Subject: Six-axis arc welding robot arm, 3,000 a year

We build welding cells for makers of trailers and farm machines, and need a six-axis arc welding robot arm, delivered with its wire feeder and torch. We expect to take 3,000 a year. The aim is a price to us below €14,000 for the complete arm, without cabinet or welding supply.

It must carry 6 kg at the tool flange, torch included, and reach 1,440 mm from the turning axis to the wrist centre. Tools load the wrist with up to 10 N m about roll and bend and 3 N m about twist. From the base outward the axes must reach 230, 200, 230, 430, 430 and 630°/s. We need ±170° of turn at the base, ±150° of roll and ±210° of twist. The wire must return to a taught point within ±0.1 mm.

Our fixtures are crowded. The last 400 mm of the arm before the wrist, with whatever cables run there, may be no wider than 200 mm. The arm stands on a pedestal with four M16 holes on a 260 mm square. Existing tools fit eight M4 screws on a 56 mm circle and a 62 mm spigot. Our cabinet gives 200 V three-phase, 1,500 W on average. Welding is at 350 A, 60% duty, two shifts a day, among spatter and grinding dust; we ask for IP54.

Customers' own fitters install and repair these cells. The complete arm may weigh 155 kg at most, for their workshop cranes. Cables and end stops must be renewable with the arm on its pedestal. The three main axes need mechanical stops that halt the loaded arm from full speed.

## Design

### What the load asks of each axis

The worst case for the shoulder is the arm stretched out level. I estimate 70 kg of arm and feeder at a mean of 0.66 m, and the 6 kg load, which at 10 N m lies 0.17 m beyond the wrist centre, sits 1.45 m out: 70 × 9.81 × 0.66 + 6 × 9.81 × 1.45 = 539 N m. At the elbow it is about 52 kg, load included, at 0.29 m, or 148 N m. The base axis carries no weight, only inertia: by my estimate at most 87 kg m² at full reach.

The wrist sees the 10 and 3 N m of the brief plus its own weight, in all about 15 N m on roll, 12 on bend and 3 on twist.

### Serial arm, no balancer

The links are 155 mm from turning axis to shoulder, 614 mm to the elbow, then 200 mm up and 640 mm forward to the wrist. Stretched, that is 155 + 614 + √(200² + 640²) = 1,439.5 mm.

A balancer or parallel link would unload the shoulder. But a 1.3 kW motor through 121:1 gives 6.4 × 121 × 0.8 = 620 N m, rated at 600, so it holds the estimated 539 unaided. A balancer would only add mass and moving joints.

The 200 mm offset lets the roll barrel (84 mm radius) sit above the elbow housing (77 mm radius). The feeder rides behind the barrel, in line with the roll axis, so the torch cable is only 765 mm long.

### Where the torch cable goes

A 26 mm torch cable beside a 180 mm arm makes 206 mm, over the limit before it has any slack, and its loop would catch on clamps. So the cable runs inside: through a 50 mm bore in the roll joint, an open fork and a 50 mm bore in the tool flange.

That shapes the roll drive. A hollow reducer would have to pass the torch cable and the wrist harness around it, which takes a 78 mm bore. Such a unit is far larger than 15 N m calls for. The price aim decides for a standard size 17 strain wave reducer beside the axis, with a 50:80 spur pair onto a hollow shaft. The harness uses the 12 mm ring between guide tube and shaft.

The base gets the same treatment. A motor on the turning axis would force the harness to wrap around the drum through 340°. Its motor therefore stands 84 mm off-centre and drives a hollow cycloidal reducer, and the harness rises through a 43 mm tube. Its wires hang free for 420 mm, so 170° twists them by 405° a metre; the thickest trunks bear 450.

### A forearm under 200 mm

The wrist motors are 106 mm long. Back to back they need 212 mm, too wide. They lie crosswise, one 94 mm behind the other, above the cable passage. Toothed belts run down the two prongs under covers, and the whole is 180 mm wide.

Bend has a flat 80:1 strain wave reducer on the left prong. Its own bearing locates the head, and the bearing on the right prong floats.

Twist needs a right-angle drive around a 50 mm bore. A bevel pair would have to be shimmed with the wrist open. I choose a bought dual-lead worm set, 39:1, and hold its worm in a threaded cartridge that sets the play from outside.

### Play at the wire

With the wrist bent square, the wire is about 0.5 m from the roll axis. Ordinary play of 0.06 mm to each side at the roll gear's 60 mm pitch radius becomes 0.5 mm to each side there. So the roll pinion is split, and six springs press its halves against opposite flanks: 6 × 143 N × 25 mm × 80/50 = 34 N m at the axis, above the drive's rated 24.

The wire stands 66 mm off the twist axis. Worm play of 0.02 mm at the wheel's 39 mm radius is 0.03 mm at the wire, and the spur gears ahead of the worm add about as much again.

### Motors against speed and torque

| Axis | Motor | Ratio | Rated / peak, N m | Motor speed, rpm |
|---|---|---|---|---|
| Turn | 800 W | 108 | 215 / 650 | 4,130 of 5,000 |
| Shoulder | 1.3 kW | 121 | 600 / 1,500 | 4,030 of 4,500 |
| Elbow | 800 W | 108 | 220 / 610 | 4,140 of 5,000 |
| Roll | 150 W | 80 | 24 / 54 | 5,730 of 6,000 |
| Bend | 100 W | 80 | 15 / 29 | 5,730 of 6,000 |
| Twist | 100 W | 39 | 7 / 20 | 4,100 of 6,000 |

At full reach the base accelerates at 650 / 87 = 7.5 rad/s² and reaches full speed in about 0.5 s. Every motor has a brake and an absolute encoder with battery back-up.

The main reducers' own bearings carry the links. Twelve M10 screws hold the lower arm to the shoulder reducer by friction: 12 × 38 kN × 52 mm × 0.15 = 3,560 N m. The lower arm is 113 by 66 mm at its narrowest, with 13 mm walls. Even the full 1,500 N m there gives about 18 MPa over some 85 cm³ of section modulus. A core opening 44 mm wide pierces the side wall there, but near mid-depth: with a threefold notch effect its edge sees 3 × 18 × 22/56 = 21 MPa. Cast A356-T6 bears some 60 MPa in fatigue, so stiffness sets the section.

### Castings for 3,000 a year

The six links are A356 aluminium, heat-treated. Welded steel would need many parts and a fixture for each link; a casting brings housings, cable rooms and lugs in one piece.

Base and turret are large and deeply cored, so they are sand-cast, which avoids large dies. The four arm links are gravity die castings with sand cores. They need draft, machining stock on their seats, mostly 2 to 3 mm, and openings through which the cores are held and cleared; the lower arm has two. The belt covers, rear cover and lids are pressure die-cast in A380 with 3 mm walls, and one lid serves both battery boxes.

The seven gears that we cut ourselves are 42CrMo4, tempered before cutting, hobbed on ground seats and nitrided. Quenching after hobbing would distort the teeth. Brackets and plates are laser-cut.

### Stops that bend and are replaced

A dog in the turret meets a 15.88 mm steel finger in the base. At its 34 mm root the finger yields fully at 15.88 × 34² / 4 × 355 MPa = 1,630 N m. Bending 35° absorbs 995 J, while the arm turns on by about 15°. The motion of the loaded arm brings an estimated ½ × 87 × 4.01² = 700 J, and a drive still pushing at 650 N m adds 650 × 0.27 = 176 J. A 30 mm root would absorb only 775 J, 101 too few.

The dog strikes 49 mm above the root. If the steel is a fifth stronger than its nominal yield, that takes 1.2 × 1,630 / 0.049 = 40 kN. The dog sits 70 mm deep and the finger on two 25 mm dowels, which keeps the peak pressure on the castings at about 135 and 145 MPa, under the 165 or so at which sand-cast A356-T6 yields; 56 mm and 20 mm would give 180.

Finger and dog come out through the connector box. A pressed dog could be renewed only with the turret off, so this one slides into its seat and is held by low-strength retaining compound. With the finger out, the turret turns to 180°, which twists the wires by 429° a metre, and a puller on the dog's M10 thread breaks the bond.

The elbow has a 16 mm pin that bends in the same way and is changed from outside. The shoulder has two urethane pads.

### Cables outside the castings

The motor harness runs up the right side of the lower arm, in conduit past shoulder and elbow and in a sleeve under a sheet cover between them. The 95 mm² welding cable lies outside it, in three clamps and two clips, so a fitter can change it without opening the arm. 350 A at 60% duty equals 271 A continuous, and I estimate a rise of 28 K. The feeder stands on an insulating plate and bushes.

### Building it up

The turret, with its reducer, goes onto the base and is bolted from beneath. Shoulder drive, lower arm and elbow casing follow. Head and forearm are built as one wrist unit, bolted to the roll shaft from behind before the roll drive slides in. Harnesses go in complete with plugs, and split glands close around them. The feeder and the outer cables follow, then the remaining covers, and the torch comes last. Three lifting eyes surround the centre of mass of the folded arm.

### Check against the brief

- **Payload 6 kg:** within rated torque by estimate, but not yet shown: the shoulder has only about 60 N m in hand on estimated masses, so all that it lifts, cables included, has to be weighed before release.
- **Reach 1,440 mm:** met, 1,439.5 before rounding.
- **Wrist loads:** met; 15 of 24, 12 of 15 and 3 of 7 N m.
- **Speeds:** within the motors' speed limits, as tabled; to be tested under load. Lifting the stretched arm at 200°/s takes 539 × 3.49 / 0.8 = 2,350 W from a 1.3 kW motor, which it can give only briefly.
- **Turn, roll and twist:** met by the joints. The torch's sensor lead is tight and is to be tested: an estimated 758 mm needed at full roll and twist, 765 fitted. Lead and torch cable are then twisted by 150 + 210 = 360° over that length, which their makers have to confirm.
- **±0.1 mm:** to be tested. Towards peak roll torque, as in an emergency stop, the sprung half-pinion yields.
- **Width 200 mm:** met, 180.
- **Mass 155 kg:** met, 139.
- **Pedestal and tool patterns:** met; four 18 mm holes for M16 on a 260 mm square, eight M4 threads on a 56 mm circle and a 62 mm spigot.
- **200 V:** met, all six motors are rated for it. **1,500 W average:** to be tested on a real welding cycle.
- **350 A at 60%:** to be tested for temperature.
- **IP54:** missed at the base, whose connector box is open to dust through its drains and six 8 mm holes in the floor plate. To be tested for the rest, which lip seals, gaskets and split glands protect. The backs of the sockets need a gasketed cover with split glands, for which room among the cables has to be found.
- **Spatter:** to be tested. Coated glass sleeves shield most of the welding cable and outer wires, but the nylon conduits, gas hose, feeder leads, the encoder cables around the three main motors and the welding cable's first 116 mm lie bare; any that burn need a sleeve too.
- **Renewal on the pedestal:** met for the welding cable, the base's stop finger and dog, the elbow pin and the shoulder pads; to be tested for the main harness, the wrist harness and the torch cable.
- **Stops:** base and elbow to be tested; with its drive still pushing, the base has 995 - 876 = 119 J in hand. The shoulder misses. About 300 J in 10 mm of pad stroke means 30 kN, or 53 MPa on a 30 mm pad with a 13.5 mm bore, more than urethane gives over that stroke. The pads suit slow overtravel only; a full-speed stop needs longer buffers, whose stroke is to be worked out with the drive pushing and may cost shoulder travel.
- **Two-shift duty:** missed by the cable loops, to be tested for the rest. Past shoulder and elbow the conduit flexes as on a 38 mm radius where 81 is advised, and the welding cable on 34 where 75 is advised. Both are wear parts, but a welding cable that breaks under current can start a fire. Their loops must be widened to the advised radii, which makes the arm bulkier at shoulder and elbow; cable lengths and clamp places have to be worked out for that.
- **€14,000:** not costed; suppliers' prices at 3,000 a year have to be gathered before release. The solid roll reducer, sand-cast base and turret, shared lid and repeated motor sizes serve it.

The model that follows still lacks the socket cover, longer buffers and wider loops. I won't release it until all three are in and the sums and tests left open above are settled.

design.py (build123d, millimetres) builds the pieces and their assembly, and ends with product, the parts list, where each made piece names the folder of its shop programs. Part 1 of 5:

FILE: design.py
"""Six-axis hollow-arm arc welding robot: 6 kg, 1,440 mm reach, with wire feeder and torch.

Each casting is drawn in its link's frame at the home pose (x forward, y to the robot's left, z up), each round piece along z.
The axes are S (turret), L (shoulder), U (elbow), R (roll), B (bend) and T (twist).
"""

import functools
import math
from bisect import bisect
from collections import namedtuple
from itertools import accumulate

from build123d import *


def ring(pcd, count, first=0, about=(0, 0)):
    """Points evenly spaced on a circle."""
    return [polar(pcd / 2, first + k * 360 / count, about) for k in range(count)]


def polar(r, angle, about=(0, 0)):
    return about[0] + r * math.cos(math.radians(angle)), about[1] + r * math.sin(math.radians(angle))


def corners(w, h, about=(0, 0)):
    return [(about[0] + i * w / 2, about[1] + j * h / 2) for i, j in ((-1, -1), (1, -1), (1, 1), (-1, 1))]


def oblong(a0, a1, b0, b1, r):
    """An outline is a list of circles (a, b, radius), anticlockwise, joined by their tangents; a negative radius is a hollow."""
    return [(a0 + r, b0 + r, r), (a1 - r, b0 + r, r), (a1 - r, b1 - r, r), (a0 + r, b1 - r, r)]


def centred(w, h, r, about=(0, 0)):
    return [(*p, r) for p in corners(w - 2 * r, h - 2 * r, about)]


# ---- Links and pose
SHOULDER = (155, 450)
LOWER_ARM_L, ELBOW_OFFSET, UPPER_ARM_L, FLANGE_X = 614, 200, 640, 100
HEADING = -90
POSE = dict(S=-12, L=18, U=-1.5, R=-2, B=-80, T=75)
RANGE = dict(S=(-170, 170), L=(-90, 155), U=(-85, 150), R=(-150, 150), B=(-135, 90), T=(-210, 210))

# ---- Shop sizes
STOCK, DRAFT, LEAD = 3, 2, 0.5  # machining stock and draft of castings; lead-in chamfers
K_FACTOR = 0.38
PLAY, WIDE_PLAY = 0.04, 0.12  # taken off a made pilot, and off one in a milled seat over 100
PRESS, SLIP = 0.02, 0.01  # interference of a bearing's pressed ring, and play of the ring that slides in
END_PLAY, FLOAT = 0.1, 0.5  # axial room of a bearing within one housing, and across the fork
RAMP, RAMP_L = 1.8, 3.2  # the cone that leads a shaft into a lip seal
PINCH = 0.3  # a clamp ring stands off its face by this, so that its screws squeeze a bearing of the least width
PITCH = {3: 0.5, 4: 0.7, 5: 0.8, 6: 1, 8: 1.25, 10: 1.5, 12: 1.75}
CLEAR = {3: 3.4, 4: 4.5, 5: 5.5, 6: 6.6, 8: 9, 10: 11, 12: 13, 16: 18}
CAP_D = {3: 5.5, 4: 7, 5: 8.5, 6: 10, 8: 13, 10: 16, 12: 18}
WASHER = {8: (8.4, 16, 1.6), 10: (10.5, 20, 2)}  # ISO 7089
THIN, PLATE, THICK_PLATE, GASKET = 1.52, 4.76, 7.94, 0.8

# ---- Bought drives, to catalogue sizes
Servo = namedtuple("Servo", "square pilot pcd screw flange stator brake encoder shaft shoulder reach key end_screw")
L_SERVO = Servo(130, 110, 145, 8, 12, 105, 42, 38, 22, 10, 40, 6, 6)
MAIN_SERVO = Servo(100, 95, 115, 6, 10, 76, 34, 32, 19, 8, 45, 6, 6)
R_SERVO = Servo(60, 50, 70, 5, 6, 42, 24, 20, 8, 12, 23.5, 2, 3)
WRIST_SERVO = Servo(40, 30, 46, 4, 5, 56, 30, 20, 8, 9.5, 19.5, 2, 3)
Cycloid = namedtuple("Cycloid", "flange pilot shaft bore spigot collar height pcd count screw out_pcd out_count out_screw")
S_REDUCER = Cycloid(222, 182, 150, 66, 14, 24, 72, 204, 8, 10, 118, 9, 10)
L_REDUCER = Cycloid(183, 151, 130, 39, 22, 20, 46, 168, 16, 8, 104, 12, 10)
U_REDUCER = Cycloid(133, 113, 94, 36, 20, 20, 42, 123, 16, 5, 72, 9, 8)
Race = namedtuple("Race", "bore outside width")
SMALL_BEARING, TAIL_BEARING, BEND_BEARING, CENTRE_BEARING = Race(8, 16, 5), Race(12, 21, 5), Race(35, 47, 7), Race(60, 78, 10)
ROLL_BEARING, FLANGE_BEARING, WORM_BEARING = Race(100, 140, 16), Race(70, 86, 8), Race(12, 24, 6)
TUBE_SEAL, ROLL_SEAL, GEAR_SEAL = Race(50, 62, 7), Race(110, 122, 6), Race(100, 110, 6)
FLANGE_SEAL, SLEEVE_SEAL, INPUT_SEAL = Race(75, 85, 6), Race(55, 63, 5), Race(10, 18, 4)
Gear = namedtuple("Gear", "module teeth")
S_PINION, CENTRE_GEAR, ROLL_PINION, ROLL_GEAR = Gear(1.5, 26), Gear(1.5, 86), Gear(1.5, 50), Gear(1.5, 80)
TWIST_GEAR, IDLER, WORM_WHEEL = Gear(1, 30), Gear(1, 50), Gear(1, 78)
BACKLASH = 0.06
JOURNAL_D, SHOULDER_D, KEY_L, KEY_FLOOR = SMALL_BEARING.bore + 0.005, 10.4, 6, 2.8  # on the 8 k5 shafts of the wrist
PAD_D, PAD_H, PAD_SEAT, PAD_SCREW, TIE_H = 30, 26, 8, 8, 8
STOP_D, STOP_DEPTH, STOP_H, STOP_SLEEVE_D = 16, 50, 50, 22  # the stop pin of U
HOME_D, WRIST_HOME_D = 6, 4  # H7 holes that a setting pin lines up at each axis's zero
PLUG_D, PLUG_PITCH, PLUG_L = 10, 1, 8  # grease ports, M10x1
PORT_D, PORT_L = 6, 8  # inlet and vent of the strain wave reducers: M6x1, the nipple thread of DIN 71412
CONDUIT_BORE, CONDUIT_D, WELD_D, HOSE_D, FEEDER_CABLE_D = 17, 23, 16, 6, 5.5
GLAND_THREAD, GLAND_PITCH, GLAND_SEAT, FITTING_NUT, FITTING_SOCKET = 32, 1.5, 44, 7, 16  # split glands: their holes pass the plugs
TOOTHED_WASHER, EARTH_RING_T, EARTH_SPRING_WASHER = (5.3, 10, 0.6), 0.8, (5.3, 11, 1.2)  # from the casting to an earth screw's head
CLAMP_W, CLAMP_L, CLAMP_PITCH, CONDUIT_CLAMP_H, CABLE_CLAMP_H = 56, 24, 42, 36, 32
CABLE_SEAT_Z, HOSE_PITCH = 11, 14  # the gas hose has a seat of its own, outside the welding cable's
CLAMP_Y = -115
BOARD_W, BOARD_H, BOARD_T, SPACER_H = 30, 42, 1.6, 6
BOARD_HOLES = [(10, -16), (10, 16)]
CELL_D, CELL_L, CELL_H = 15, 27, 13
LID_W, LID_H, LID_DEPTH = 134, 118, 10
LID_SCREWS = (LID_W - 18, LID_H - 18)

# ---- Base
FOOT, FOOT_H, ANCHOR_SEAT_Z, ANCHORS = 300, 24, 22, corners(260, 260)
DRUM_R, DRUM_H = 147, 150
PANEL_X, PANEL_W, PANEL_H, PANEL_Z = -245, 212, 120, 70
DECK_Z, S_SEAT_Z, TUBE_BORE, TUBE_BUSH_D = 60, 80, 43, 47
DOG_R, DOG_D, DOG_H, DOG_DEPTH = 123, 22, 14, 70
S_STOP_X, S_STOP_Z, S_STOP_T, S_STOP_ROOT, S_STOP_TIP, S_STOP_FOOT_R = -113, 60, 15.88, 34, 16, 20
S_STOP_DOWELS, S_STOP_SCREWS, PULL_DOWEL_D, PULL_DOWEL_L = ring(128, 2, 0, (0, S_STOP_Z)), ring(76, 2, 0, (0, S_STOP_Z)), 25, 60
S_STOP_WASHER = (13, 37, 3)  # each reaches over the end of a dowel and keeps it in
SILL_Z, SILL_H = 38, 44  # the rib that carries the S stop
S_HOME, S_HOME_Z, S_OUTLET = (-164, -30), 147, polar(39, 220)
FLOOR_PLATE_Z = 6
FLOOR_PLATE = [(0, 0, 140), (-93, 112, -5), (-229, 97, 10), (-229, -97, 10), (-93, -112, -5)]
FLOOR_SCREWS = [polar(134, a) for a in (45, 115, -115, -45)] + [(-233, 70), (-233, -70)]
PANEL_SCREWS = corners(PANEL_W - 16, PANEL_H - 14, (0, PANEL_Z))
POWER_SOCKET, ENCODER_SOCKET, FEEDER_SOCKET = (58, 70), (8, 70), (-36, 94)
GREASE_UNION, ELBOW_OUTLET = (-60, 46), (18, 0, 20)
SOCKET_SCREWS = (32, 83)  # heavy-duty housing, size 10B
BULKHEAD_L, PANEL_NUT_H = 14, 5
BASE_TIES, BASE_TIE_Z = [(-101, 8), (-101, -24)], SILL_Z + 2
EARTH_X, EARTH = -214, (-72, 102)
DRAINS, WEEP_HOLES = [polar(108, a) for a in (30, 100, -100, -30)], [(-200, 60), (-200, -60)]

# ---- Turret
TURRET_Z, RIM_Z, BOWL_FLOOR_Z, DOME_Z, S_MOTOR_Z = 152, 232, 186, 220, 224
BOWL = [(140, 0, 148, 148), (220, 0, 149, 148), (300, 8, 158, 148), (400, 28, 180, 146)]  # z, centre x, half length, half width
BOWL_WALL, TOOLING_D, TOOLING_HOLES = 12, 7, [polar(109, a) for a in (67.5, -22.5, -112.5)]
BOWL_DRAIN_D, BOWL_DRAIN_Z, DRAIN_SEAT_D, DRAIN_SEAT_X = 12, 189, 17, -134  # the rear drain starts on a milled spot face
*FRONT_DRAINS, REAR_DRAIN = [(y, BOWL_DRAIN_Z) for y in (42, -38, -52)]  # through the wall, where the floor is low and clear of the S zero
S_MOTOR_ANGLE = 160
S_MOTOR_AT = polar(S_PINION.module * (S_PINION.teeth + CENTRE_GEAR.teeth) / 2, S_MOTOR_ANGLE)
S_GEAR_Z, S_GEAR_W, CENTRE_BEARING_Z = 178.5, 14, 196
CARRIER_BEARING_Z = TURRET_Z + S_REDUCER.spigot - 1 - CENTRE_BEARING.width
SHOULDER_R, REDUCER_Y, MOTOR_Y = 102, -30, 35
DOG_HOLES = [polar(DOG_R, side * (21 + 15 * k)) for side in (1, -1) for k in range(9)]  # for optional dogs
TURRET_BOX_X, TURRET_BOX, TURRET_BOARD_X = -182, (86, 226), -150
TURRET_BOARD, TURRET_BATTERY, TURRET_GLAND = (66, 226), (40, 226), (120, 226)
TURRET_CLAMP, TURRET_CLAMP_ANGLE = (32, 288), 60
REAR_PAD, FRONT_PAD = ("+Z", 314, (-25, -76)), ("+X", 186, (-66, 231))
STAY_X, STAY_Z, STAY_W, STAY_H, STAY_SCREWS = 10, 420, 26, 48, [(33, -7), (33, 7)]
TOWER_TIE_X, TOWER_TIE = 58, (10, 352)
# Folded to L -35 and U -85 for hoisting, the robot has its centre of mass at x 34, y 0, between the three eyes. The slings are padded where they lie on the arm.
LIFTING_EYES = [((-100, -92), 250, -45), ((-112, 130), 304, 30), ((SHOULDER[0], 2), 566, 90)]  # place, seat and turn
SOCKET_SEAT_Y, SOCKET_BRACKET_X, SOCKET_BRACKET_SCREWS = -144, -98, [(-55, 214), (-74, 192)]
WELD_SOCKET, GAS_INLET, WELD_SOCKET_TAIL = (-174, 234), (-174, 194), 22
SIDE_PAD, SIDE_PAD_Y = (32, 208), 152
L_HOME_ANGLE = 30
L_HOME = polar(113, L_HOME_ANGLE)  # from the shoulder axis
S_PLUGS, L_PLUGS, L_PLUG_Z = [(24, -58), (30, 56)], [(125, 2), (185, 2)], 556

# ---- Lower arm
ARM_MID_Y, HUB_RIM_Y, HUB_Y, ELBOW_R = -76, -33, -108, 77
BEAM = [(20, -88, 88, -103, -42, 4, ARM_MID_Y), (110, -94, 66, -109, -42, 4, ARM_MID_Y), (200, -102, 32, -111, -44, 4.5, ARM_MID_Y),
        (310, -105, 14, -111, -45, 4.5, ARM_MID_Y), (420, -99, 14, -111, -45, 4.5, ARM_MID_Y), (510, -85, 36, -108, -44, 4, ARM_MID_Y),
        (600, -64, 62, -102, -44, 4, ARM_MID_Y)]  # z, x0, x1, y0, y1, fullness, parting
BEAM_WALL = 13
CORE_HOLES = [(-46, 250), (-44, 435)]
ARM_CLAMPS = [(-42, 222), (-42, 396)]
ARM_EARTH = (-25, 310)
HUB_SCREW_Y, CUP_Y, HUB_PLUG_Y, HUB_PLUGS = -96, -82, -90, [(0, 0), (0, LOWER_ARM_L)]
U_STOP_R, U_STOP_ANGLE, U_STOP_Y, U_LUG_Y = 92, 50, -27, (-90, -62)
U_STOP, U_LUGS = polar(U_STOP_R, U_STOP_ANGLE), (U_STOP_ANGLE + RANGE["U"][0] - 15, U_STOP_ANGLE + RANGE["U"][1] + 15)
U_HOME = polar(U_STOP_R + 22, U_LUGS[0])  # from the elbow axis

# ---- Elbow casing
BARREL_R, CASING_REAR_X, CASING_FRONT_X, BULKHEAD_X = 84, 58, 204, 138
ROLL_AXIS = (0, ELBOW_OFFSET)
R_MOTOR_AT = (-ROLL_GEAR.module * (ROLL_PINION.teeth + ROLL_GEAR.teeth) / 2, ELBOW_OFFSET)
NECK = [(-20, -55, 62, -26, 29, 4, 0), (40, -40, 112, -28, 32, 4.5, 0), (80, 22, 146, -29, 37, 4.5, 0), (120, 56, 176, -38, 48, 4.5, 0), (175, 60, 198, -58, 70, 4.5, 0)]
CASING_BOX_Y, CASING_BOX, CASING_BOARD_Y = -180, (129, ELBOW_OFFSET), -146
CASING_BOARDS, CASING_BATTERIES = ([(x, ELBOW_OFFSET + side * 22) for side in (-1, 1)] for x in (149, 174))
WRIST_TIE = polar(56, 105, ROLL_AXIS)
REAR_COVER = [(-138, 152, 12), (-62, 128, -12), (*ROLL_AXIS, 82), (-62, 272, -12), (-138, 248, 12)]
REAR_COVER_DEPTH = 20
REAR_SCREWS = [polar(74, a, ROLL_AXIS) for a in (-100, -35, 35, 100)] + [(-141, 149), (-141, 251)]
ROLL_PLATE, ROLL_PLATE_SCREWS, R_REDUCER_D, R_OUTPUT_D, R_OUTPUT_PCD = 84, 68, 79, 38, 27
R_REDUCER_SCREWS, R_PILOT_D, R_PILOT_L = ring(71, 4, 18) + ring(71, 4, -18), 48, 2
R_PORT_R, R_PORT_ANGLES, R_CHANNEL_W = 34.5, (90, 270), 4
R_PORTS = [polar(R_PORT_R, angle) for angle in R_PORT_ANGLES]
ROLL_BEARING_X, ROLL_GEAR_X, ROLL_GEAR_W, ROLL_HUB_X, GEAR_SEAL_X = 191, 173, 14, 164, 166
R_OUTPUT_X, SPLIT_X, PINION_HUB_D, SCISSOR_PIN = 177, ROLL_GEAR_X + ROLL_GEAR_W / 2, 36, polar(30, 30)
PINION_END_X = ROLL_GEAR_X + ROLL_GEAR_W + END_PLAY
# Six springs of 143 N spread the split pinion with 34 N m on the R axis: 15 for the allowed load and the wrist's own weight, and 19 to speed both up at 48 rad/s2.
SPRING_R, SPRING_ANGLES, SPRING_D, SPRING_WIRE, SPRING_COILS, SPRING_L, SPRING_FREE = 25, tuple(range(0, 360, 60)), 7.5, 1.5, 5, 14, 17
SPREAD = BACKLASH / (ROLL_PINION.module * ROLL_PINION.teeth / 2)  # radians by which each half turns to meet its flank
ROLL_BORE, ROLL_PCD, ROLL_RING_PCD, ROLL_RING_W = 78, 88, 153, 14
R_HOME = (0, -ROLL_RING_PCD / 2)
GEAR_SCREWS = ring(ROLL_PCD, 4, 45)
ROOT_SCREWS = ring(ROLL_PCD, 4, 15) + ring(ROLL_PCD, 4, 75)
INLET_Z, CONDUIT_INLET = 135, (90, -142)
WELD_CLIPS, CLIP_D, CLIP_REACH, CLIP_T = [(-174, 172), (-174, 196)], 28, 23, 2
CLIP_EYE_Z, CLIP_CABLE_X = CLIP_D / 2 + CLIP_T + 0.5, CLIP_REACH - 4.5
FEEDER_SEAT_Z, FEEDER_FOOT_SCREWS = 80, corners(34, 18, (-16, 9))
NECK_GLAND, NECK_GLAND_Y, REAR_GLAND, REAR_GLAND_HOLES = (104, 100), 48, polar(54, 70, ROLL_AXIS), ring(10, 2, 90)
U_PLUGS, U_PLUG_X, R_PLUGS, R_PLUG_Z = [(2, 22), (2, -22)], -70, [(181, 22), (181, -22)], 278

# ---- Upper arm
ROOT_X, ROOT_SEAT_X, ROOT_R = 220, 223, 66
PRONG_R, FORK_Y, RECESS_Y, SIDE_Y, COVER_Y, FORK_X = 52, 55, 62, 72, 90, 428
WRIST = (UPPER_ARM_L, 0)
ARM_SIDE = [(262, 12, 22), (400, -306, -300), (*WRIST, PRONG_R), (400, -60, 158), (262, 76, 22)]
RIM_W, COVER_SCREW_COUNT, COVER_WALL, COVER_SEAT, COVER_STOCK = 9, 10, 3, 4, 3
TOP_PAD_X, TOP_PAD_W, TOP_PAD_Z = (336, 420), 72, 109  # the raised pad behind the fork
ARM_TIE = (304, 22.5)
PASSAGE_D, GUIDE_D, GUIDE_START_X, GUIDE_SEAT_X, GUIDE_END_X = 50, 53.975, 30, 270, 284
BELT_PITCH, PULLEY_TEETH, PULLEY_D, PULLEY_Y, PULLEY_L, PULLEY_FACE = 3, 30, 27.9, 71.5, 10.5, 9
SHAFT_END_Y, PULLEY_KEY = PULLEY_Y + PULLEY_L - 0.5, (PULLEY_Y + 2, PULLEY_Y + 2 + KEY_L)
PULLEY_SPACER_BORE = SMALL_BEARING.bore + 0.02
B_BELT, T_BELT = (603, 6), (789, 8)  # length and width
WRIST_MOTOR_Z, CEILING_Z, MOTOR_PLATE_SCREWS = 52, 75, (26, 58)
SEAT_RUN_OUT = 6  # each motor plate's seat runs out into the pocket under it
B_SPAN, T_SPAN = ((length - BELT_PITCH * PULLEY_TEETH) / 2 for length, _ in (B_BELT, T_BELT))
B_MOTOR_AT, T_MOTOR_AT = ((UPPER_ARM_L - math.sqrt(span**2 - WRIST_MOTOR_Z**2), WRIST_MOTOR_Z) for span in (B_SPAN, T_SPAN))
TRUNNION_PILOT, TRUNNION_D, TRUNNION_PCD, TRUNNION_Y, OUTER_BEARING_Y = 63, 82, 73, 66, 58
B_HOME = (-27.5, 0)
B_PORTS, B_CHANNEL_D = ring(39, 2, 22.5), 2.5

# ---- Wrist head
HEAD_R, HEAD_REAR_X, HEAD_FRONT_X, CHEEK_Y = 50, 46, 82.5, 26
B_REDUCER_Y, B_REDUCER_D, B_OUTPUT_PCD, B_SPLINE_PCD, B_SPLINE_Y = 36, 80, 74, 54, 53
GEAR_FLOOR_Y, GEAR_FACE_Y, TWIST_GEAR_W = -35, -44, 7
IDLER_AT, WORM_AT, WORM_BEARING_Y, TAIL_BEARING_Y = (32, 24), (64, 48), 28, -26
HEAD_PLUGS, HEAD_PLUG_Y = [(66, -32), (66, -60)], 46
GEAR_CASE = [(0, 0, 33), (*IDLER_AT, 36), (*WORM_AT, 26), (*IDLER_AT, 36)]
GEAR_COVER_SCREWS = [polar(28.5, 150), polar(28.5, 285), polar(32, 127, IDLER_AT), polar(22, 80, WORM_AT)]
GEAR_COVER_DOWELS = [polar(28.5, 217), polar(22, 125, WORM_AT)]
# The T axis ends in a matched dual-lead worm set: 1 mm along the worm's axis changes its play by 0.04. A threaded cartridge sets that to 0.02, which is 0.03 at the wire,
# and is screwed outward to take up 0.1 of wear, with the wrist closed.
WORM_STARTS, WORM_D, WORM_L, WORM_PLAY = 2, 17.5, 26, 0.02
WORM_TRAVEL, WORM_PLUG_D, WORM_PLUG_PITCH, WORM_PLUG_L = (-0.5, 2.5), 26, 1, 6
CARTRIDGE_D, CARTRIDGE_THREAD, CARTRIDGE_PITCH, WORM_NUT_Y = 28, 32, 1.5, 44.5
CARTRIDGE_START_Y, CARTRIDGE_THREAD_Y, CARTRIDGE_END_Y = WORM_BEARING_Y - 1.5, 38, 50
WORM_END_Y, WORM_PLUG_Y, WORM_WASHER = WORM_BEARING_Y + 2 * WORM_BEARING.width, CARTRIDGE_END_Y - 0.5, (5.3, 15, 1.5)
WORM_ANGLE = math.degrees(math.asin(WORM_STARTS * WORM_WHEEL.module / WORM_D))
WORM_LEAD = math.pi * WORM_D * math.tan(math.radians(WORM_ANGLE))
WHEEL_X, WHEEL_W, WHEEL_PCD, FLANGE_BEARING_X, RETAINER_PCD, RETAINER_X = 59.5, 9, 62.5, 76, 93, 94
SLEEVE_SEAL_X, MOUTH_D, MOUTH_X, MOUTH_R, MOUTH_COLLAR_X = 50, 60, 42.5, 4, 48.5
TOOL_PCD, TOOL_SPIGOT, TOOL_FIT, TOOL_PIN_D, TOOL_PIN_L, TOOL_PIN_ANGLE = 56, 62, 5, 4, 24, 45
PIN_SLOT_PLAY = 0.5  # the shock sensor centres on its spigot, and takes the tool pin in a radial slot
TOOL_SCREWS, TOOL_PIN = ring(TOOL_PCD, 8, 22.5), polar(TOOL_PCD / 2, TOOL_PIN_ANGLE)
T_HOME = polar(RETAINER_PCD / 2 - 0.25, TOOL_PIN_ANGLE - 90)  # at zero a gauge spans this hole and the pin hole

# ---- Torch and feeder
MOUNT_D, MOUNT_BORE, MOUNT_X, TORCH_PCD, SENSOR_L, SENSOR_THREAD = 78, 40, 116, 67, 26, 30
TORCH_L, NECK_STRAIGHT, NECK_BEND, NECK_BEND_R, NOZZLE_L = 225, 22, 31, 90, 75
# The torch cable is 765 long, for the 756 that the straight wrist takes. When the wrist bends, the slack bows up between the prongs.
TORCH_CABLE_CREST = (550, 0, 39)
FEEDER_TOP, WELD_LUG, WELD_LUG_Z = 262, (-12, 0), 222
FEED_MOTOR_SCREWS, FEEDER_PLUG, CONTROL_SOCKET, TORCH_SOCKET = [(-127, 4), (-127, 44)], (-44, 24, 278), (-48, 63, 250), (-26, 23, 200)
GAS_VALVE, GAS_VALVE_Z, LUG_TURN, LUG_PALM, LUG_MOUTH = (-35, -10), 276, -70, 4, (42, 0, 15)
LUG_WASHER, LUG_SPRING_WASHER, LUG_CAP_D = (8.4, 18, 1.5), (8.4, 18, 2), 19
INSULATOR, BUSH_D, BUSH_FLANGE = 3, 11, 2
BRACKET_Y, BRACKET_BEND_R, FEEDER_X, FEEDER_SCREWS = -31, 12, (-150, -26), corners(80, 60, (-88, ELBOW_OFFSET))


# ================================================================ Shapes and features

WAYS = {"+X": (1, 0, 0), "-X": (-1, 0, 0), "+Y": (0, 1, 0), "-Y": (0, -1, 0), "+Z": (0, 0, 1), "-Z": (0, 0, -1)}
ALONG_Z = Plane((0, 0, 0), x_dir=(0, 0, 1), z_dir=(0, 1, 0))
FEATURES = []


def piece(make):
    """Builds a piece once, and keeps its feature list with it."""
    @functools.cache
    @functools.wraps(make)
    def built(*sizes):
        FEATURES.clear()
        part = make(*sizes)
        part.features = list(FEATURES)
        return part
    return built


def feature(kind, solids, mode=Mode.SUBTRACT, **sizes):
    add(solids, mode=mode, clean=mode == Mode.ADD)
    FEATURES.append(dict(kind=kind, solids=solids, **sizes))


def spot(way, level, at=(0, 0)):
    """The plane of a face that looks that way. level is its coordinate on that axis, at the other two in their order."""
    origin = list(at)
    origin.insert("XYZ".index(way[1]), level)
    return Plane(origin, x_dir=(0, 1, 0) if way[1] == "X" else (1, 0, 0), z_dir=WAYS[way])


def on(way, level, at=(0, 0), turn=0):
    return Location(spot(way, level, at)) * Rot(0, 0, turn)


def arcs(circles, grow=0):
    """Start, middle, end and radius of each arc of an outline."""
    circles = [(complex(a, b), r + grow) for a, b, r in circles]
    normals = []
    for (p, r), (q, s) in zip(circles, circles[1:] + circles[:1]):
        lean = (r - s) / abs(q - p)
        normals.append((q - p) / abs(q - p) * complex(lean, -math.sqrt(1 - lean * lean)))
    found = []
    for (p, r), come, go in zip(circles, normals[-1:] + normals, normals):
        middle = (go - come) / abs(go - come) * (-1j if r > 0 else 1j)
        found.append((*((v.real, v.imag) for v in (p + r * come, p + r * middle, p + r * go)), r))
    return found


def outline(way, level, circles, grow=0):
    """The sketch of an outline on a face."""
    if len(circles) == 1:
        return Face(Wire.make_circle(circles[0][2] + grow, spot(way, level, circles[0][:2])))
    bows = [[spot(way, level, p).origin for p in arc[:3]] for arc in arcs(circles, grow)]
    edges = [e for bow, after in zip(bows, bows[1:] + bows[:1]) for e in (Edge.make_three_point_arc(*bow), Edge.make_line(bow[2], after[0]))]
    sketch = Face(Wire(edges))
    return sketch if sketch.normal_at().dot(Vector(WAYS[way])) > 0 else -sketch


def slab(way, level, circles, height, taper=0, edge=0, grow=0):
    """An outline extruded that way, with draft and a rounded far edge."""
    with BuildPart() as part:
        extrude(outline(way, level, circles, grow), height)
        if taper:
            draft(part.faces().filter_by(Axis((0, 0, 0), WAYS[way]), reverse=True), spot(way, level), taper)
        if edge:
            fillet(part.faces().sort_by(Axis((0, 0, 0), WAYS[way]))[-1].edges(), edge)
    return part.part


def parted(circles, y0, y1, edge=0, grow=0, taper=DRAFT, mid=0):
    """An outline in x and z, drafted both ways from a parting plane."""
    return slab("+Y", mid, circles, y1 - mid, taper, edge, grow) + slab("-Y", mid, circles, mid - y0, taper, edge, grow)


def profile(points):
    """A closed sketch through points (a, b) or (a, b, corner radius)."""
    with BuildSketch() as sketch:
        with BuildLine():
            Polyline(*[p[:2] for p in points], close=True)
        make_face()
        for a, b, r in (p for p in points if len(p) == 3):
            fillet(sketch.vertices().sort_by_distance((a, b, 0))[0], r)
    return sketch.sketch.face()


def lathed(axis, at, points):
    """A profile of (radius, level) revolved about a line along X, Y or Z."""
    plane = spot("+" + axis, 0, at)
    seam = plane.x_dir.rotate(Axis((0, 0, 0), plane.z_dir), 253)
    with BuildPart() as part:
        revolve(Plane(plane.origin, x_dir=seam, z_dir=seam.cross(plane.z_dir)) * profile(points), Axis(plane.origin, plane.z_dir))
    return part.part


def rod(d, z0, z1, at=(0, 0), axis="Z"):
    return Solid.make_cylinder(d / 2, abs(z1 - z0), spot("+" + axis, min(z0, z1), at))


def boss(way, level, at, d, height, edge=2):
    """A drafted round boss, d across at its top, which lies at level."""
    foot = level - height * sum(WAYS[way])
    return slab(way, foot, [(*at, d / 2 + height * math.tan(math.radians(DRAFT)))], height, DRAFT, edge)


def section(x, y0, y1, z0, z1, n, mid):
    """A full, rounded section across X whose halves lean in from the parting at mid."""
    y, half, edges = (y0 + y1) / 2, (y1 - y0) / 2, []
    for high in (z1 - mid, z0 - mid):
        lean = math.tan(math.radians(2 * DRAFT)) * abs(high)
        turns = [k * math.pi / 400 for k in range(401)]
        rise = [abs(math.sin(t)) ** (2 / n) if 0 < k < 400 else 0 for k, t in enumerate(turns)]
        fine = [Vector(x, y + (half - lean * r) * math.copysign(abs(math.cos(t)) ** (2 / n), math.cos(t)), mid + high * r) for t, r in zip(turns, rise)]
        run = [0, *accumulate((b - a).length for a, b in zip(fine, fine[1:]))]
        spots = [(bisect(run, s := run[-1] * k / 12) - 1, s) for k in range(1, 12)]
        points = [fine[0], *(fine[i] + (fine[i + 1] - fine[i]) * ((s - run[i]) / (run[i + 1] - run[i])) for i, s in spots), fine[-1]]
        ways = [Vector(0, -lean, way * high).normalized() * (run[-1] / 12) for way in (1, -1)]
        edges.append(Edge.make_spline(points, ways, parameters=list(range(13)), scale=False))
    return Wire(edges)


def flowing(rows, wall=0, span=None, count=14):
    """A smooth loft up z through rows (z, x0, x1, y0, y1, fullness, parting); with wall, the room inside it over span."""
    steps = [b[0] - a[0] for a, b in zip(rows, rows[1:])]
    rates = [[(v - u) / h for u, v in zip(a, b)] for a, b, h in zip(rows, rows[1:], steps)]
    slopes = [rates[0], *([2 * p * q / (p + q) if p * q > 0 else 0 for p, q in zip(a, b)] for a, b in zip(rates, rates[1:])), rates[-1]]
    first, last = span or (rows[0][0], rows[-1][0])
    sections = []
    for i in range(count):
        z = first + (last - first) * i / (count - 1)
        k = min(bisect([row[0] for row in rows], z) - 1, len(steps) - 1)
        t, h = (z - rows[k][0]) / steps[k], steps[k]
        row = [(1 + 2 * t) * (1 - t) ** 2 * a + t * (1 - t) ** 2 * h * p + t * t * (3 - 2 * t) * b + t * t * (t - 1) * h * q
               for a, b, p, q in zip(rows[k], rows[k + 1], slopes[k], slopes[k + 1])]
        sections.append(ALONG_Z * section(*(v + wall * inward for v, inward in zip(row, (0, 1, -1, 1, -1, 0, 0)))))
    return Solid.make_loft(sections)


def blended(radius, body, *others, longer=0):
    """Solids joined one by one."""
    for other in others:
        joined = body + other
        body = joined.fillet(radius, [seam for seam in new_edges(body, other, combined=joined) if seam.length > longer])
    return body


def metal(*solids):
    """Cast metal, with its machining stock."""
    for solid in solids:
        feature("metal", solid, Mode.ADD)


def cored(*solids):
    """A hollow that a sand core leaves; it runs out into the core's prints."""
    for solid in solids:
        feature("cored", solid)


def recess(*solids):
    """A hollow that the mould itself forms."""
    for solid in solids:
        feature("recess", solid)


def faced(way, level, circles, above=STOCK + 1, grow=0):
    """A machined face: all that stands above it within the outline goes."""
    feature("face", slab(way, level, circles, above, grow=grow), way=way, level=level, circles=[(a, b, r + grow) for a, b, r in circles], above=above)


def sunk(way, level, points, shape):
    tool = lathed("Z", (0, 0), shape)
    return [on(way, level, p) * tool for p in points]


def bored(way, level, at, d, floor, opening=0, fit=True, lead=LEAD):
    """A bore from a face down to floor; one that fits has a lead-in. opening: the hole that is there before."""
    depth, lead = abs(level - floor), lead * fit
    shape = [(0, 0), *([(d / 2 + lead, 0)] if lead else []), (d / 2, -lead), (d / 2, -depth), (0, -depth)]
    feature("bore", sunk(way, level, [at], shape), way=way, level=level, at=at, d=d, depth=depth, opening=opening, fit=fit, lead=lead)


def drilled(way, level, points, d, depth, kind="drill"):
    """Through holes; or with a flat floor ("counterbore"), or reamed through ("ream")."""
    feature(kind, sunk(way, level, points, [(0, 0), (d / 2, 0), (d / 2, -depth), (0, -depth)]), way=way, level=level, points=points, d=d, depth=depth)


def spotfaced(way, level, points, d, above=STOCK + 1):
    drilled(way, level + above * sum(WAYS[way]), points, d, above, "counterbore")


def tapped(way, level, points, d, depth, pitch=None, drill=None):
    """Tapped holes: the thread, and under it the tap drill with its point."""
    pitch = pitch or PITCH[d]
    r, drill = round(d - pitch + 0.01, 1) / 2, drill or depth + 2 * pitch
    shape = [(0, 0), (d / 2, 0), (d / 2, -depth), (r, -depth), (r, -drill), (0, -drill - r * math.tan(math.radians(20)))]
    feature("tap", sunk(way, level, points, shape), way=way, level=level, points=points, d=d, depth=depth, pitch=pitch, drill=drill, core=2 * r)


def doweled(way, level, points, d, depth):
    """Blind reamed holes."""
    r = d / 2 - 0.1
    shape = [(0, 0), (d / 2, 0), (d / 2, -depth), (r, -depth), (r, -depth - 1), (0, -depth - 1 - r * math.tan(math.radians(20)))]
    feature("dowel", sunk(way, level, points, shape), way=way, level=level, points=points, d=d, depth=depth)


def stepped(start, steps, side, lead, ramp=None):
    """The line (radius, z) of steps (diameter, to z), with its open corners chamfered. side: 1 outside, -1 in a bore; ramp: the end that enters a seal."""
    line, z = [], start
    for k, (d, end) in enumerate(steps):
        low, high = (min(lead, max(side * (d - steps[j][0]) / 4, 0)) if 0 <= j < len(steps) else lead for j in (k - 1, k + 1))
        line += [(d / 2 - side * low, z)] * bool(low) + [(d / 2, z + low), (d / 2, end - high)] + [(d / 2 - side * high, end)] * bool(high)
        z = end
    if ramp:
        tip, track = (0, 1) if ramp == "-Z" else (-1, -2)
        r, z = line[track][0], line[tip][1]
        line[tip], line[track] = (r - RAMP, z), (r, z - sum(WAYS[ramp]) * RAMP_L)
    return line


def turned(start, outside, inside=(), lead=LEAD, ramp=None):
    """A turned body along z from start: steps (diameter, to z) outside and in the bore."""
    outer = stepped(start, outside, 1, lead, ramp)
    inner = stepped(start, inside, -1, lead)
    solid = lathed("Z", (0, 0), outer + (inner[::-1] or [(0, outer[-1][1]), (0, start)]))
    feature("turn", solid, Mode.ADD, start=start, outside=outside, inside=inside, lead=lead, ramp=ramp)


def tip_d(gear, helix=0):
    return gear.module * (gear.teeth / math.cos(math.radians(helix)) + 2)


def tooth_gap(gear, z, helix=0, backlash=BACKLASH):
    """The section of a gap between involute teeth of 20 degrees, on +x."""
    m, slant = gear.module, math.cos(math.radians(helix))
    pitch_r, pressure = m * gear.teeth / slant / 2, math.atan(math.tan(math.radians(20)) / slant)
    base_r, root_r, out_r = pitch_r * math.cos(pressure), pitch_r - 1.25 * m, pitch_r + 1.2 * m

    def half_gap(r):
        roll = math.acos(min(base_r / r, 1))
        return math.degrees(math.pi / 2 / gear.teeth + backlash / 2 / pitch_r + math.tan(roll) - roll - math.tan(pressure) + pressure)

    radii = [root_r + (out_r - root_r) * k / 6 for k in range(7)]
    left, right = ([Vector(*polar(r, side * half_gap(r)), z) for r in radii] for side in (1, -1))
    return Face(Wire([Edge.make_spline(right), Edge.make_line(right[-1], left[-1]), Edge.make_spline(left[::-1]), Edge.make_line(left[0], right[0])]))


def toothed(gear, z0, z1, cut=None):
    """Cuts the gaps, straight unless one is given; a tooth stands on +x."""
    cut = cut or Solid.extrude(tooth_gap(gear, z0), (0, 0, z1 - z0))
    feature("teeth", [Rot(0, 0, 360 * (k + 0.5) / gear.teeth) * cut for k in range(gear.teeth)], gear=gear, z0=z0, z1=z1)


def keyway(bore, width, z0, z1):
    """A keyway through a hub, on +x, to DIN 6885."""
    reach = bore / 2 + {2: 1, 6: 2.8}[width]
    feature("keyway", Solid.make_box(reach, width, z1 - z0, Plane((0, -width / 2, z0))), width=width, reach=reach, z0=z0, z1=z1)


def key_outline(width, z0, z1):
    return [(0, z0 + width / 2, width / 2), (0, z1 - width / 2, width / 2)]


def blanked(circles, thickness, holes=(), windows=()):
    """A flat sheet on z = 0, with round holes (points, diameter) and windows (outlines)."""
    cuts = [[(*p, d / 2)] for points, d in holes for p in points] + list(windows)
    sketch = Face(outline("+Z", 0, circles).outer_wire(), [outline("+Z", 0, cut).outer_wire() for cut in cuts])
    feature("blank", Solid.extrude(sketch, (0, 0, thickness)), Mode.ADD, circles=circles, thickness=thickness, cuts=cuts)


def allowance(thickness, radius=None):
    """The flat length of a square bend; its inner radius is one thickness unless given."""
    return math.pi / 2 * ((radius or thickness) + thickness * K_FACTOR)


def folded(part, start, side, thickness, radius=None):
    """Folds up all of a flat sheet that lies on that side of y = start."""
    radius = radius or thickness
    hinge, zone = Axis((0, start, thickness + radius), (side, 0, 0)), side * allowance(thickness, radius)
    near, far = (Plane((0, y, 0), z_dir=(0, side, 0)) for y in (start, start + zone))
    flange = (Pos(0, -zone, 0) * part.part.split(far)).rotate(hinge, 90)
    split(bisect_by=near, keep=Keep.BOTTOM)
    revolve(part.faces().sort_by(Axis(near.origin, near.z_dir))[-1], hinge, 90)
    feature("fold", flange, Mode.ADD, line=start + zone / 2, radius=radius)


def spaced(circles, inset, count):
    """Points evenly spaced round an outline, the first at its tip."""
    rim = outline("+Z", 0, circles, -inset).outer_wire()
    a, b, r = max(circles, key=lambda c: c[0] + c[2])
    tip = rim.param_at_point((a + r - inset, b, 0))
    return [tuple(round(v, 1) for v in rim.position_at((tip + k / count) % 1))[:2] for k in range(count)]


def pair(at, pitch, angle=0):
    return ring(pitch, 2, angle, at)


def shifted(at, by):
    return at[0] + by[0], at[1] + by[1]


COVER_SCREWS = spaced(ARM_SIDE, RIM_W / 2, COVER_SCREW_COUNT)
TURRET_CLAMP_SCREWS = pair(TURRET_CLAMP, CLAMP_PITCH, TURRET_CLAMP_ANGLE + 90)
TURRET_BOARD_SCREWS = [(TURRET_BOARD[0] - x, TURRET_BOARD[1] + y) for x, y in BOARD_HOLES]
CASING_BOARD_SCREWS = [(a + x, b + y) for a, b in CASING_BOARDS for x, y in BOARD_HOLES]


# ================================================================ Castings

def earth_seat(way, level, at):
    """A face that is kept free of paint."""
    spotfaced(way, level, [at], 24)
    tapped(way, level, [at], 5, 11)


@piece
def make_base():
    """Square foot, drum round the S reducer, and the connector box behind."""
    half, rear = FOOT / 2 - 22, PANEL_X - 2 * STOCK
    with BuildPart() as base:
        foot = slab("+Z", -STOCK, [(half, -half, 23), (half, half, 23), (-half, half, 23), (rear + 15, 112, 14), (rear + 15, -112, 14), (-half, -half, 23)], FOOT_H + STOCK, DRAFT, 4)
        drum = lathed("Z", (0, 0), [(0, 0), (DRUM_R + 1, 0), (DRUM_R - 2, DRUM_H, 3), (0, DRUM_H)])
        metal(blended(5, blended(8, foot, drum), slab("+Z", -STOCK, oblong(rear, -60, -114, 114, 8), 143, 1.2, 8)))
        recess(lathed("Z", (0, 0), [(0, S_SEAT_Z + 7), (83, S_SEAT_Z + 7, 2), (84, 76, 4), (134, 76, 8), (137, DRUM_H + 1), (0, DRUM_H + 1)]),
               *[slab("+Z", DECK_Z - 4, [(*at, 5)], 22, -3) for at in DRAINS])
        sill = slab("+Z", SILL_Z, oblong(S_STOP_X + 2, -91, -100, 100, 3), SILL_H, 1.2)
        sill += [slab("+Z", SILL_Z, oblong(S_STOP_X + 6, end, y - half_w, y + half_w, 8), SILL_H, 1.2) for holes, end, half_w in ((S_STOP_DOWELS, -59, 22), (S_STOP_SCREWS, -76, 14)) for y, _ in holes]
        sill += [boss("-X", S_STOP_X - 2, at, d, 8, 1) for holes, d in ((S_STOP_DOWELS, 37), (S_STOP_SCREWS, 24)) for at in holes]
        earth_lug = slab("-Z", 130, oblong(EARTH_X - STOCK - 1, EARTH_X + 18, -100, EARTH[0] + 8, 4), 130 - EARTH[1] + 8, DRAFT, 3)  # behind the connector plate
        metal(sill, boss("+Z", S_HOME_Z + 2, S_HOME, 18, 14))  # the second is the lug of the S zero
        cable_room = slab("+Z", -STOCK, oblong(-227, S_STOP_X + 7, -96, 96, 14), 130, 1.5, 8)  # open to the stop plate and the dogs
        ribs = [Rot(0, 0, a) * slab("-Z", DECK_Z, oblong(78, 140, -7, 7, 6), 40, DRAFT, 3) for a in (0, 60, 120, 240, 300)]
        cored(slab("+Z", -STOCK, [(0, 0, 127)], DECK_Z, DRAFT, 10) + cable_room - [*ribs, sill, earth_lug],
              slab("-X", EARTH_X - 5, centred(178, 92, 12, (0, PANEL_Z)), 46), rod(38, 40, S_SEAT_Z + 7))
        faced("-Z", 0, oblong(rear - 12, FOOT / 2 + 12, -FOOT / 2 - 12, FOOT / 2 + 12, 34))
        for room in (FLOOR_PLATE[:1], [*FLOOR_PLATE[2:4], (-80, -97, 10), (-80, 97, 10)]):
            faced("-Z", FLOOR_PLATE_Z, room, FLOOR_PLATE_Z, 1)
        faced("-Z", FLOOR_PLATE_Z - 2, oblong(rear - 10, PANEL_X + 20, -11, 11, 10))  # lets out what drips through the floor plate
        faced("-Z", DECK_Z, [(0, 0, 72)])
        spotfaced("-Z", BASE_TIE_Z, BASE_TIES, 24)
        tapped("-Z", BASE_TIE_Z, BASE_TIES, 4, 9)
        tapped("-Z", FLOOR_PLATE_Z, FLOOR_SCREWS, 4, 10)
        faced("+Z", S_SEAT_Z + 4, [(0, 0, 86)])
        bored("+Z", S_SEAT_Z + 4, (0, 0), S_REDUCER.shaft, S_SEAT_Z, 38)
        bored("+Z", S_SEAT_Z, (0, 0), TUBE_SEAL.bore, S_SEAT_Z - 14, 38)
        bored("+Z", S_SEAT_Z - 14, (0, 0), TUBE_BUSH_D, DECK_Z - 1, 38, fit=False)
        drilled("-Z", DECK_Z, ring(S_REDUCER.out_pcd, S_REDUCER.out_count), CLEAR[10], S_SEAT_Z - DECK_Z)
        spotfaced("+Z", ANCHOR_SEAT_Z, ANCHORS, 32, 10)
        drilled("-Z", 0, ANCHORS, CLEAR[16], FOOT_H)
        drilled("-Z", 0, [(134, 96), (134, -96)], 16, FOOT_H, "ream")
        drilled("+Z", S_SEAT_Z, [S_OUTLET], 22, 3, "counterbore")  # old grease leaves under the reducer
        tapped("-Z", DECK_Z, [S_OUTLET], PLUG_D, PLUG_L + 2, PLUG_PITCH, S_SEAT_Z - DECK_Z)
        spotfaced("+Z", S_HOME_Z, [S_HOME], 22)
        doweled("+Z", S_HOME_Z, [S_HOME], HOME_D, 12)
        faced("-X", PANEL_X, oblong(-150, 150, -20, 160, 34), 2 * STOCK + 1)
        tapped("-X", PANEL_X, PANEL_SCREWS, 5, 10)
        earth_seat("-X", EARTH_X, EARTH)
        spotfaced("-X", S_STOP_X, S_STOP_DOWELS + S_STOP_SCREWS, 38)
        doweled("-X", S_STOP_X, S_STOP_DOWELS, PULL_DOWEL_D, 45)
        tapped("-X", S_STOP_X, S_STOP_SCREWS, 12, 24)
    return base.part


def reducer_seat(at, reducer, servo, radius):
    """The faces of a shoulder or elbow housing: reducer on the right, motor on the left."""
    faced("-Y", REDUCER_Y, [(*at, radius + 3)])
    bored("-Y", REDUCER_Y, at, reducer.pilot, REDUCER_Y + reducer.spigot + 1, reducer.pilot - 30)
    tapped("-Y", REDUCER_Y, ring(reducer.pcd, reducer.count, 180 / reducer.count, at), reducer.screw, 2 * reducer.screw + 3)
    faced("+Y", MOTOR_Y, centred(servo.square + 4, servo.square + 4, 12, at))
    bored("+Y", MOTOR_Y, at, servo.pilot, MOTOR_Y - 5, 50)
    tapped("+Y", MOTOR_Y, ring(servo.pcd, 4, 45, at), servo.screw, 2 * servo.screw)


def grease_room(at, reducer):
    """The core between a reducer and its motor"""
    r, step = reducer.pilot / 2 - STOCK, REDUCER_Y + reducer.spigot - 2
    return lathed("Y", at, [(0, -60), (r - 1, -60), (r, REDUCER_Y - STOCK), (r, step), (r - 8, step), (r - 8, step + 7, 2), (r + 6, step + 8, 5), (r + 6, 12, 5), (r - 16, 13, 5), (r - 22, 18, 5), (28, 18), (28, MOTOR_Y + STOCK), (27, 62), (0, 62)])


def grease_ports(way, level, points, depth):
    spotfaced(way, level, points, 16, 8)
    tapped(way, level, points, PLUG_D, PLUG_L + 4, PLUG_PITCH, depth)


def lid_seat(way, level, at):
    faced(way, level, centred(LID_W + 44, LID_H + 44, 34, at), 2 * STOCK + 1)
    tapped(way, level, corners(*LID_SCREWS, at), 4, 7.2)

@piece
def make_turret():
    """A bowl over the S reducer, whose left wall sweeps up to the shoulder housing."""
    def bowl(wall):
        return Solid.make_loft([Wire(Edge.make_ellipse(a - wall, b - wall, Plane((x, 0, z)))) for z, x, a, b in BOWL])

    under = TURRET_Z - 2 * STOCK
    sweep = [(-95, 214, 10), (240, 214, 10), (240, 368, 10), (190, 298, 80)]
    tower = [(76, 212, 20), (122, 212, 20), (388, 200, -238), (*SHOULDER, SHOULDER_R), (-238, 290, -300)]
    with BuildPart() as turret:
        metal(bowl(0) & (parted(oblong(-200, 260, under, RIM_Z, 10), -160, 160, taper=1.2) + slab("+Y", 0, sweep, 160, 1.2)),
              parted(oblong(TURRET_BOX_X - 5, -24, 158, 294, 9), -8, 160, 5, taper=1.2), slab("+Y", 0, oblong(-134, -90, 280, LIFTING_EYES[1][1] + 5, 7), 152, 1.2, 3))
        cored(bowl(BOWL_WALL) & parted(oblong(-200, 260, BOWL_FLOOR_Z - 3, 392, 10), -160, 160, taper=1.2),
              slab("-X", TURRET_BOARD_X - 2, centred(LID_W - 20, LID_H - 20, 18, TURRET_BOX), 50),
              slab("-X", -44, oblong(92, 142, 190, 274, 16), 96), slab("+Z", S_MOTOR_Z + 1, centred(118, 118, 20, S_MOTOR_AT), 90))
        dome = lathed("Z", (0, 0), [(0, 170), (102, 170), (100, DOME_Z + 2, 16), (0, DOME_Z + 2)])
        housing = blended(8, parted(tower, -28, 32, 12), boss("-Y", REDUCER_Y - STOCK, SHOULDER, 2 * SHOULDER_R - 8, 24))
        housing = blended(3, housing, slab("+Y", 26, centred(L_SERVO.square + 2, L_SERVO.square + 2, 14, SHOULDER), MOTOR_Y + STOCK - 26, DRAFT, 2))
        metal(blended(3, dome, slab("+Z", 180, centred(108, 108, 14, S_MOTOR_AT), S_MOTOR_Z + STOCK - 180, DRAFT, 3)),
              blended(5, housing, *[parted(oblong(x - 12, x + 12, 520, L_PLUG_Z + 2, 3), -11, 15, 2) for x, _ in L_PLUGS]),
              slab("-Y", CLAMP_Y + 12, [(-4, 188, 8), (70, 188, 8), (*TURRET_CLAMP, 34)], 12 + STOCK, DRAFT, 3),
              boss("+Z", REAR_PAD[1] + 2, REAR_PAD[2], PAD_D, 136), boss("+Z", LIFTING_EYES[0][1] + 2, LIFTING_EYES[0][0], 30, 72),
              slab("-Y", 0, [(118, 208, 8), (FRONT_PAD[1] - 2, 218, 7), (FRONT_PAD[1] - 2, 244, 7), (118, 243, 8)], 84, DRAFT, 3))
        metal(parted(oblong(135, 175, 535, LIFTING_EYES[2][1] + 2, 4), -15, 19, 2),
              slab("-Y", -112, oblong(-88, -45, 180, 226, 6), -112 - SOCKET_SEAT_Y + STOCK, DRAFT, 2), slab("+Y", 130, centred(56, 20, 9, SIDE_PAD), SIDE_PAD_Y + 2 - 130, DRAFT, 2),
              parted([(24, STAY_Z - 12, 5), (62, STAY_Z - 30, 5), (62, STAY_Z - 3, 5), (24, STAY_Z - 3, 5)], -14, 14, 2),  # ledge of the stay
              parted(oblong(92, 138, 176, 214, 4), -26, 30),  # seat of the stop dog
              parted(oblong(TOWER_TIE_X - 3, 70, TOWER_TIE[1] - 12, TOWER_TIE[1] + 12, 4), -4, 20, 2),
              slab("-Y", 0, oblong(S_HOME[0] - 11, -138, TURRET_Z + 1, TURRET_Z + 18, 5), 11 - S_HOME[1], DRAFT, 2),
              parted([(*polar(92, L_HOME_ANGLE, SHOULDER), 13), (*shifted(L_HOME, SHOULDER), 9)], REDUCER_Y - 1, 8, 3))  # lugs of the S and L zeros
        cored(parted([(50, 244, 10), (129, 244, 10), (158, 328, 10), (50, 328, 10)], -17, 18, 5),
              lathed("Z", (0, 0), [(0, 125), (88, 125), (88, 165), (72, 165), (71, CENTRE_BEARING_Z - 2, 4), (24, CENTRE_BEARING_Z - 2), (24, 230), (0, 230)]),
              rod(50, 167, 235, S_MOTOR_AT), grease_room(SHOULDER, L_REDUCER))
        faced("-Z", TURRET_Z, [(0, 0, 152)], 2 * STOCK + 1)
        bored("-Z", TURRET_Z, (0, 0), S_REDUCER.pilot, TURRET_Z + S_REDUCER.spigot + 1, 140)
        faced("-Z", CENTRE_BEARING_Z, [(0, 0, 46)])
        bored("-Z", CENTRE_BEARING_Z, (0, 0), CENTRE_BEARING.outside + SLIP, CENTRE_BEARING_Z + CENTRE_BEARING.width, 44)
        bored("-Z", CENTRE_BEARING_Z + CENTRE_BEARING.width, (0, 0), 72, CENTRE_BEARING_Z + CENTRE_BEARING.width + 1, 44, fit=False)
        tapped("-Z", TURRET_Z, ring(S_REDUCER.pcd, S_REDUCER.count), 10, 19)
        tapped("-Z", TURRET_Z, DOG_HOLES, 12, 23)
        doweled("-Z", TURRET_Z, [(DOG_R, 0)], DOG_D, DOG_DEPTH)
        drilled("-Z", TURRET_Z, TOOLING_HOLES, TOOLING_D, BOWL_FLOOR_Z - TURRET_Z)
        drilled("+X", 148, FRONT_DRAINS, BOWL_DRAIN_D, 28, "counterbore")
        faced("-X", DRAIN_SEAT_X, [(*REAR_DRAIN, DRAIN_SEAT_D / 2)], 10)
        drilled("-X", DRAIN_SEAT_X, [REAR_DRAIN], BOWL_DRAIN_D, 14, "counterbore")
        bored("-Z", CENTRE_BEARING_Z + CENTRE_BEARING.width + 1, (0, 0), TUBE_SEAL.outside, CENTRE_BEARING_Z + CENTRE_BEARING.width + 1 + TUBE_SEAL.width, 44)
        bored("-Z", CENTRE_BEARING_Z + CENTRE_BEARING.width + 1 + TUBE_SEAL.width, (0, 0), 53, S_MOTOR_Z + 4, 44, fit=False)
        faced("+Z", S_MOTOR_Z, centred(104, 104, 12, S_MOTOR_AT))
        bored("+Z", S_MOTOR_Z, S_MOTOR_AT, MAIN_SERVO.pilot, S_MOTOR_Z - 6, 46)
        tapped("+Z", S_MOTOR_Z, ring(MAIN_SERVO.pcd, 4, 45, S_MOTOR_AT), 6, 12)
        reducer_seat(SHOULDER, L_REDUCER, L_SERVO, SHOULDER_R)
        lid_seat("-X", TURRET_BOX_X, TURRET_BOX)
        faced("-X", TURRET_BOARD_X, oblong(30, 88, 200, 252, 8))
        tapped("-X", TURRET_BOARD_X, TURRET_BOARD_SCREWS + [TURRET_BATTERY], 3, 7)
        faced("-Y", CLAMP_Y, [(*TURRET_CLAMP, 37)])
        tapped("-Y", CLAMP_Y, TURRET_CLAMP_SCREWS, 6, 14)
        faced("+Z", STAY_Z, oblong(6, 49, -24, 24, 10))
        tapped("+Z", STAY_Z, STAY_SCREWS, 5, 10)
        spotfaced("-X", TOWER_TIE_X, [TOWER_TIE], 18)
        tapped("-X", TOWER_TIE_X, [TOWER_TIE], 4, 9)
        spotfaced("-X", TURRET_BOARD_X, [TURRET_GLAND], GLAND_SEAT)
        tapped("-X", TURRET_BOARD_X, [TURRET_GLAND], GLAND_THREAD, 13, GLAND_PITCH)
        faced("-Y", SOCKET_SEAT_Y, oblong(-96, -38, 172, 234, 10))
        tapped("-Y", SOCKET_SEAT_Y, SOCKET_BRACKET_SCREWS, 6, 13)
        faced("+Y", SIDE_PAD_Y, centred(66, 30, 10, SIDE_PAD))
        tapped("+Y", SIDE_PAD_Y, pair(SIDE_PAD, 36), 6, 11)
        for way, level, at in (REAR_PAD, FRONT_PAD):
            spotfaced(way, level, [at], PAD_D + 14, 5)
            tapped(way, level, [at], PAD_SCREW, 14)
        for at, z, _ in LIFTING_EYES:
            spotfaced("+Z", z, [at], 32, 6)
            tapped("+Z", z, [at], 12, 24)
        drilled("-Z", TURRET_Z, [S_HOME], HOME_D, 18, "ream")
        doweled("-Y", REDUCER_Y - 1, [shifted(L_HOME, SHOULDER)], HOME_D, 12)
        grease_ports("+Z", DOME_Z, S_PLUGS, 30)
        grease_ports("+Z", L_PLUG_Z, L_PLUGS, 56)
    return turret.part


def arm_hub(at, radius):
    return lathed("Y", at, [(0, HUB_Y), (radius - 1, HUB_Y, 20), (radius + 1.5, ARM_MID_Y), (radius, HUB_RIM_Y, 2), (0, HUB_RIM_Y)])


def hub_seat(at, reducer):
    """A hub's cup over the reducer, its pilot for the carrier, and the screws' recess outside."""
    seat, cup, screws = REDUCER_Y - reducer.height, reducer.flange / 2 + 2, reducer.out_pcd / 2 + 13
    recess(lathed("Y", at, [(0, -30), (cup + 1, -30), (cup - 1, CUP_Y, 4), (reducer.shaft / 2 + 8, CUP_Y, 4), (reducer.shaft / 2 + 7, seat + 5), (11, seat + 5), (10, seat - 4.5), (0, seat - 4.5)]),
           lathed("Y", at, [(0, -116), (screws + 5, -116), (screws + 2, HUB_SCREW_Y - 2, 3), (11, HUB_SCREW_Y - 2), (10, HUB_PLUG_Y - 1.5), (4, HUB_PLUG_Y - 1.5), (3.5, seat - 4.5), (0, seat - 4.5)]))
    faced("+Y", seat + 3, [(*at, reducer.shaft / 2 + 10)])
    bored("+Y", seat + 3, at, reducer.shaft, seat)
    faced("-Y", HUB_SCREW_Y, [(*at, screws - 2)])
    drilled("-Y", HUB_SCREW_Y, ring(reducer.out_pcd, reducer.out_count, 0, at), CLEAR[reducer.out_screw], seat - HUB_SCREW_Y)
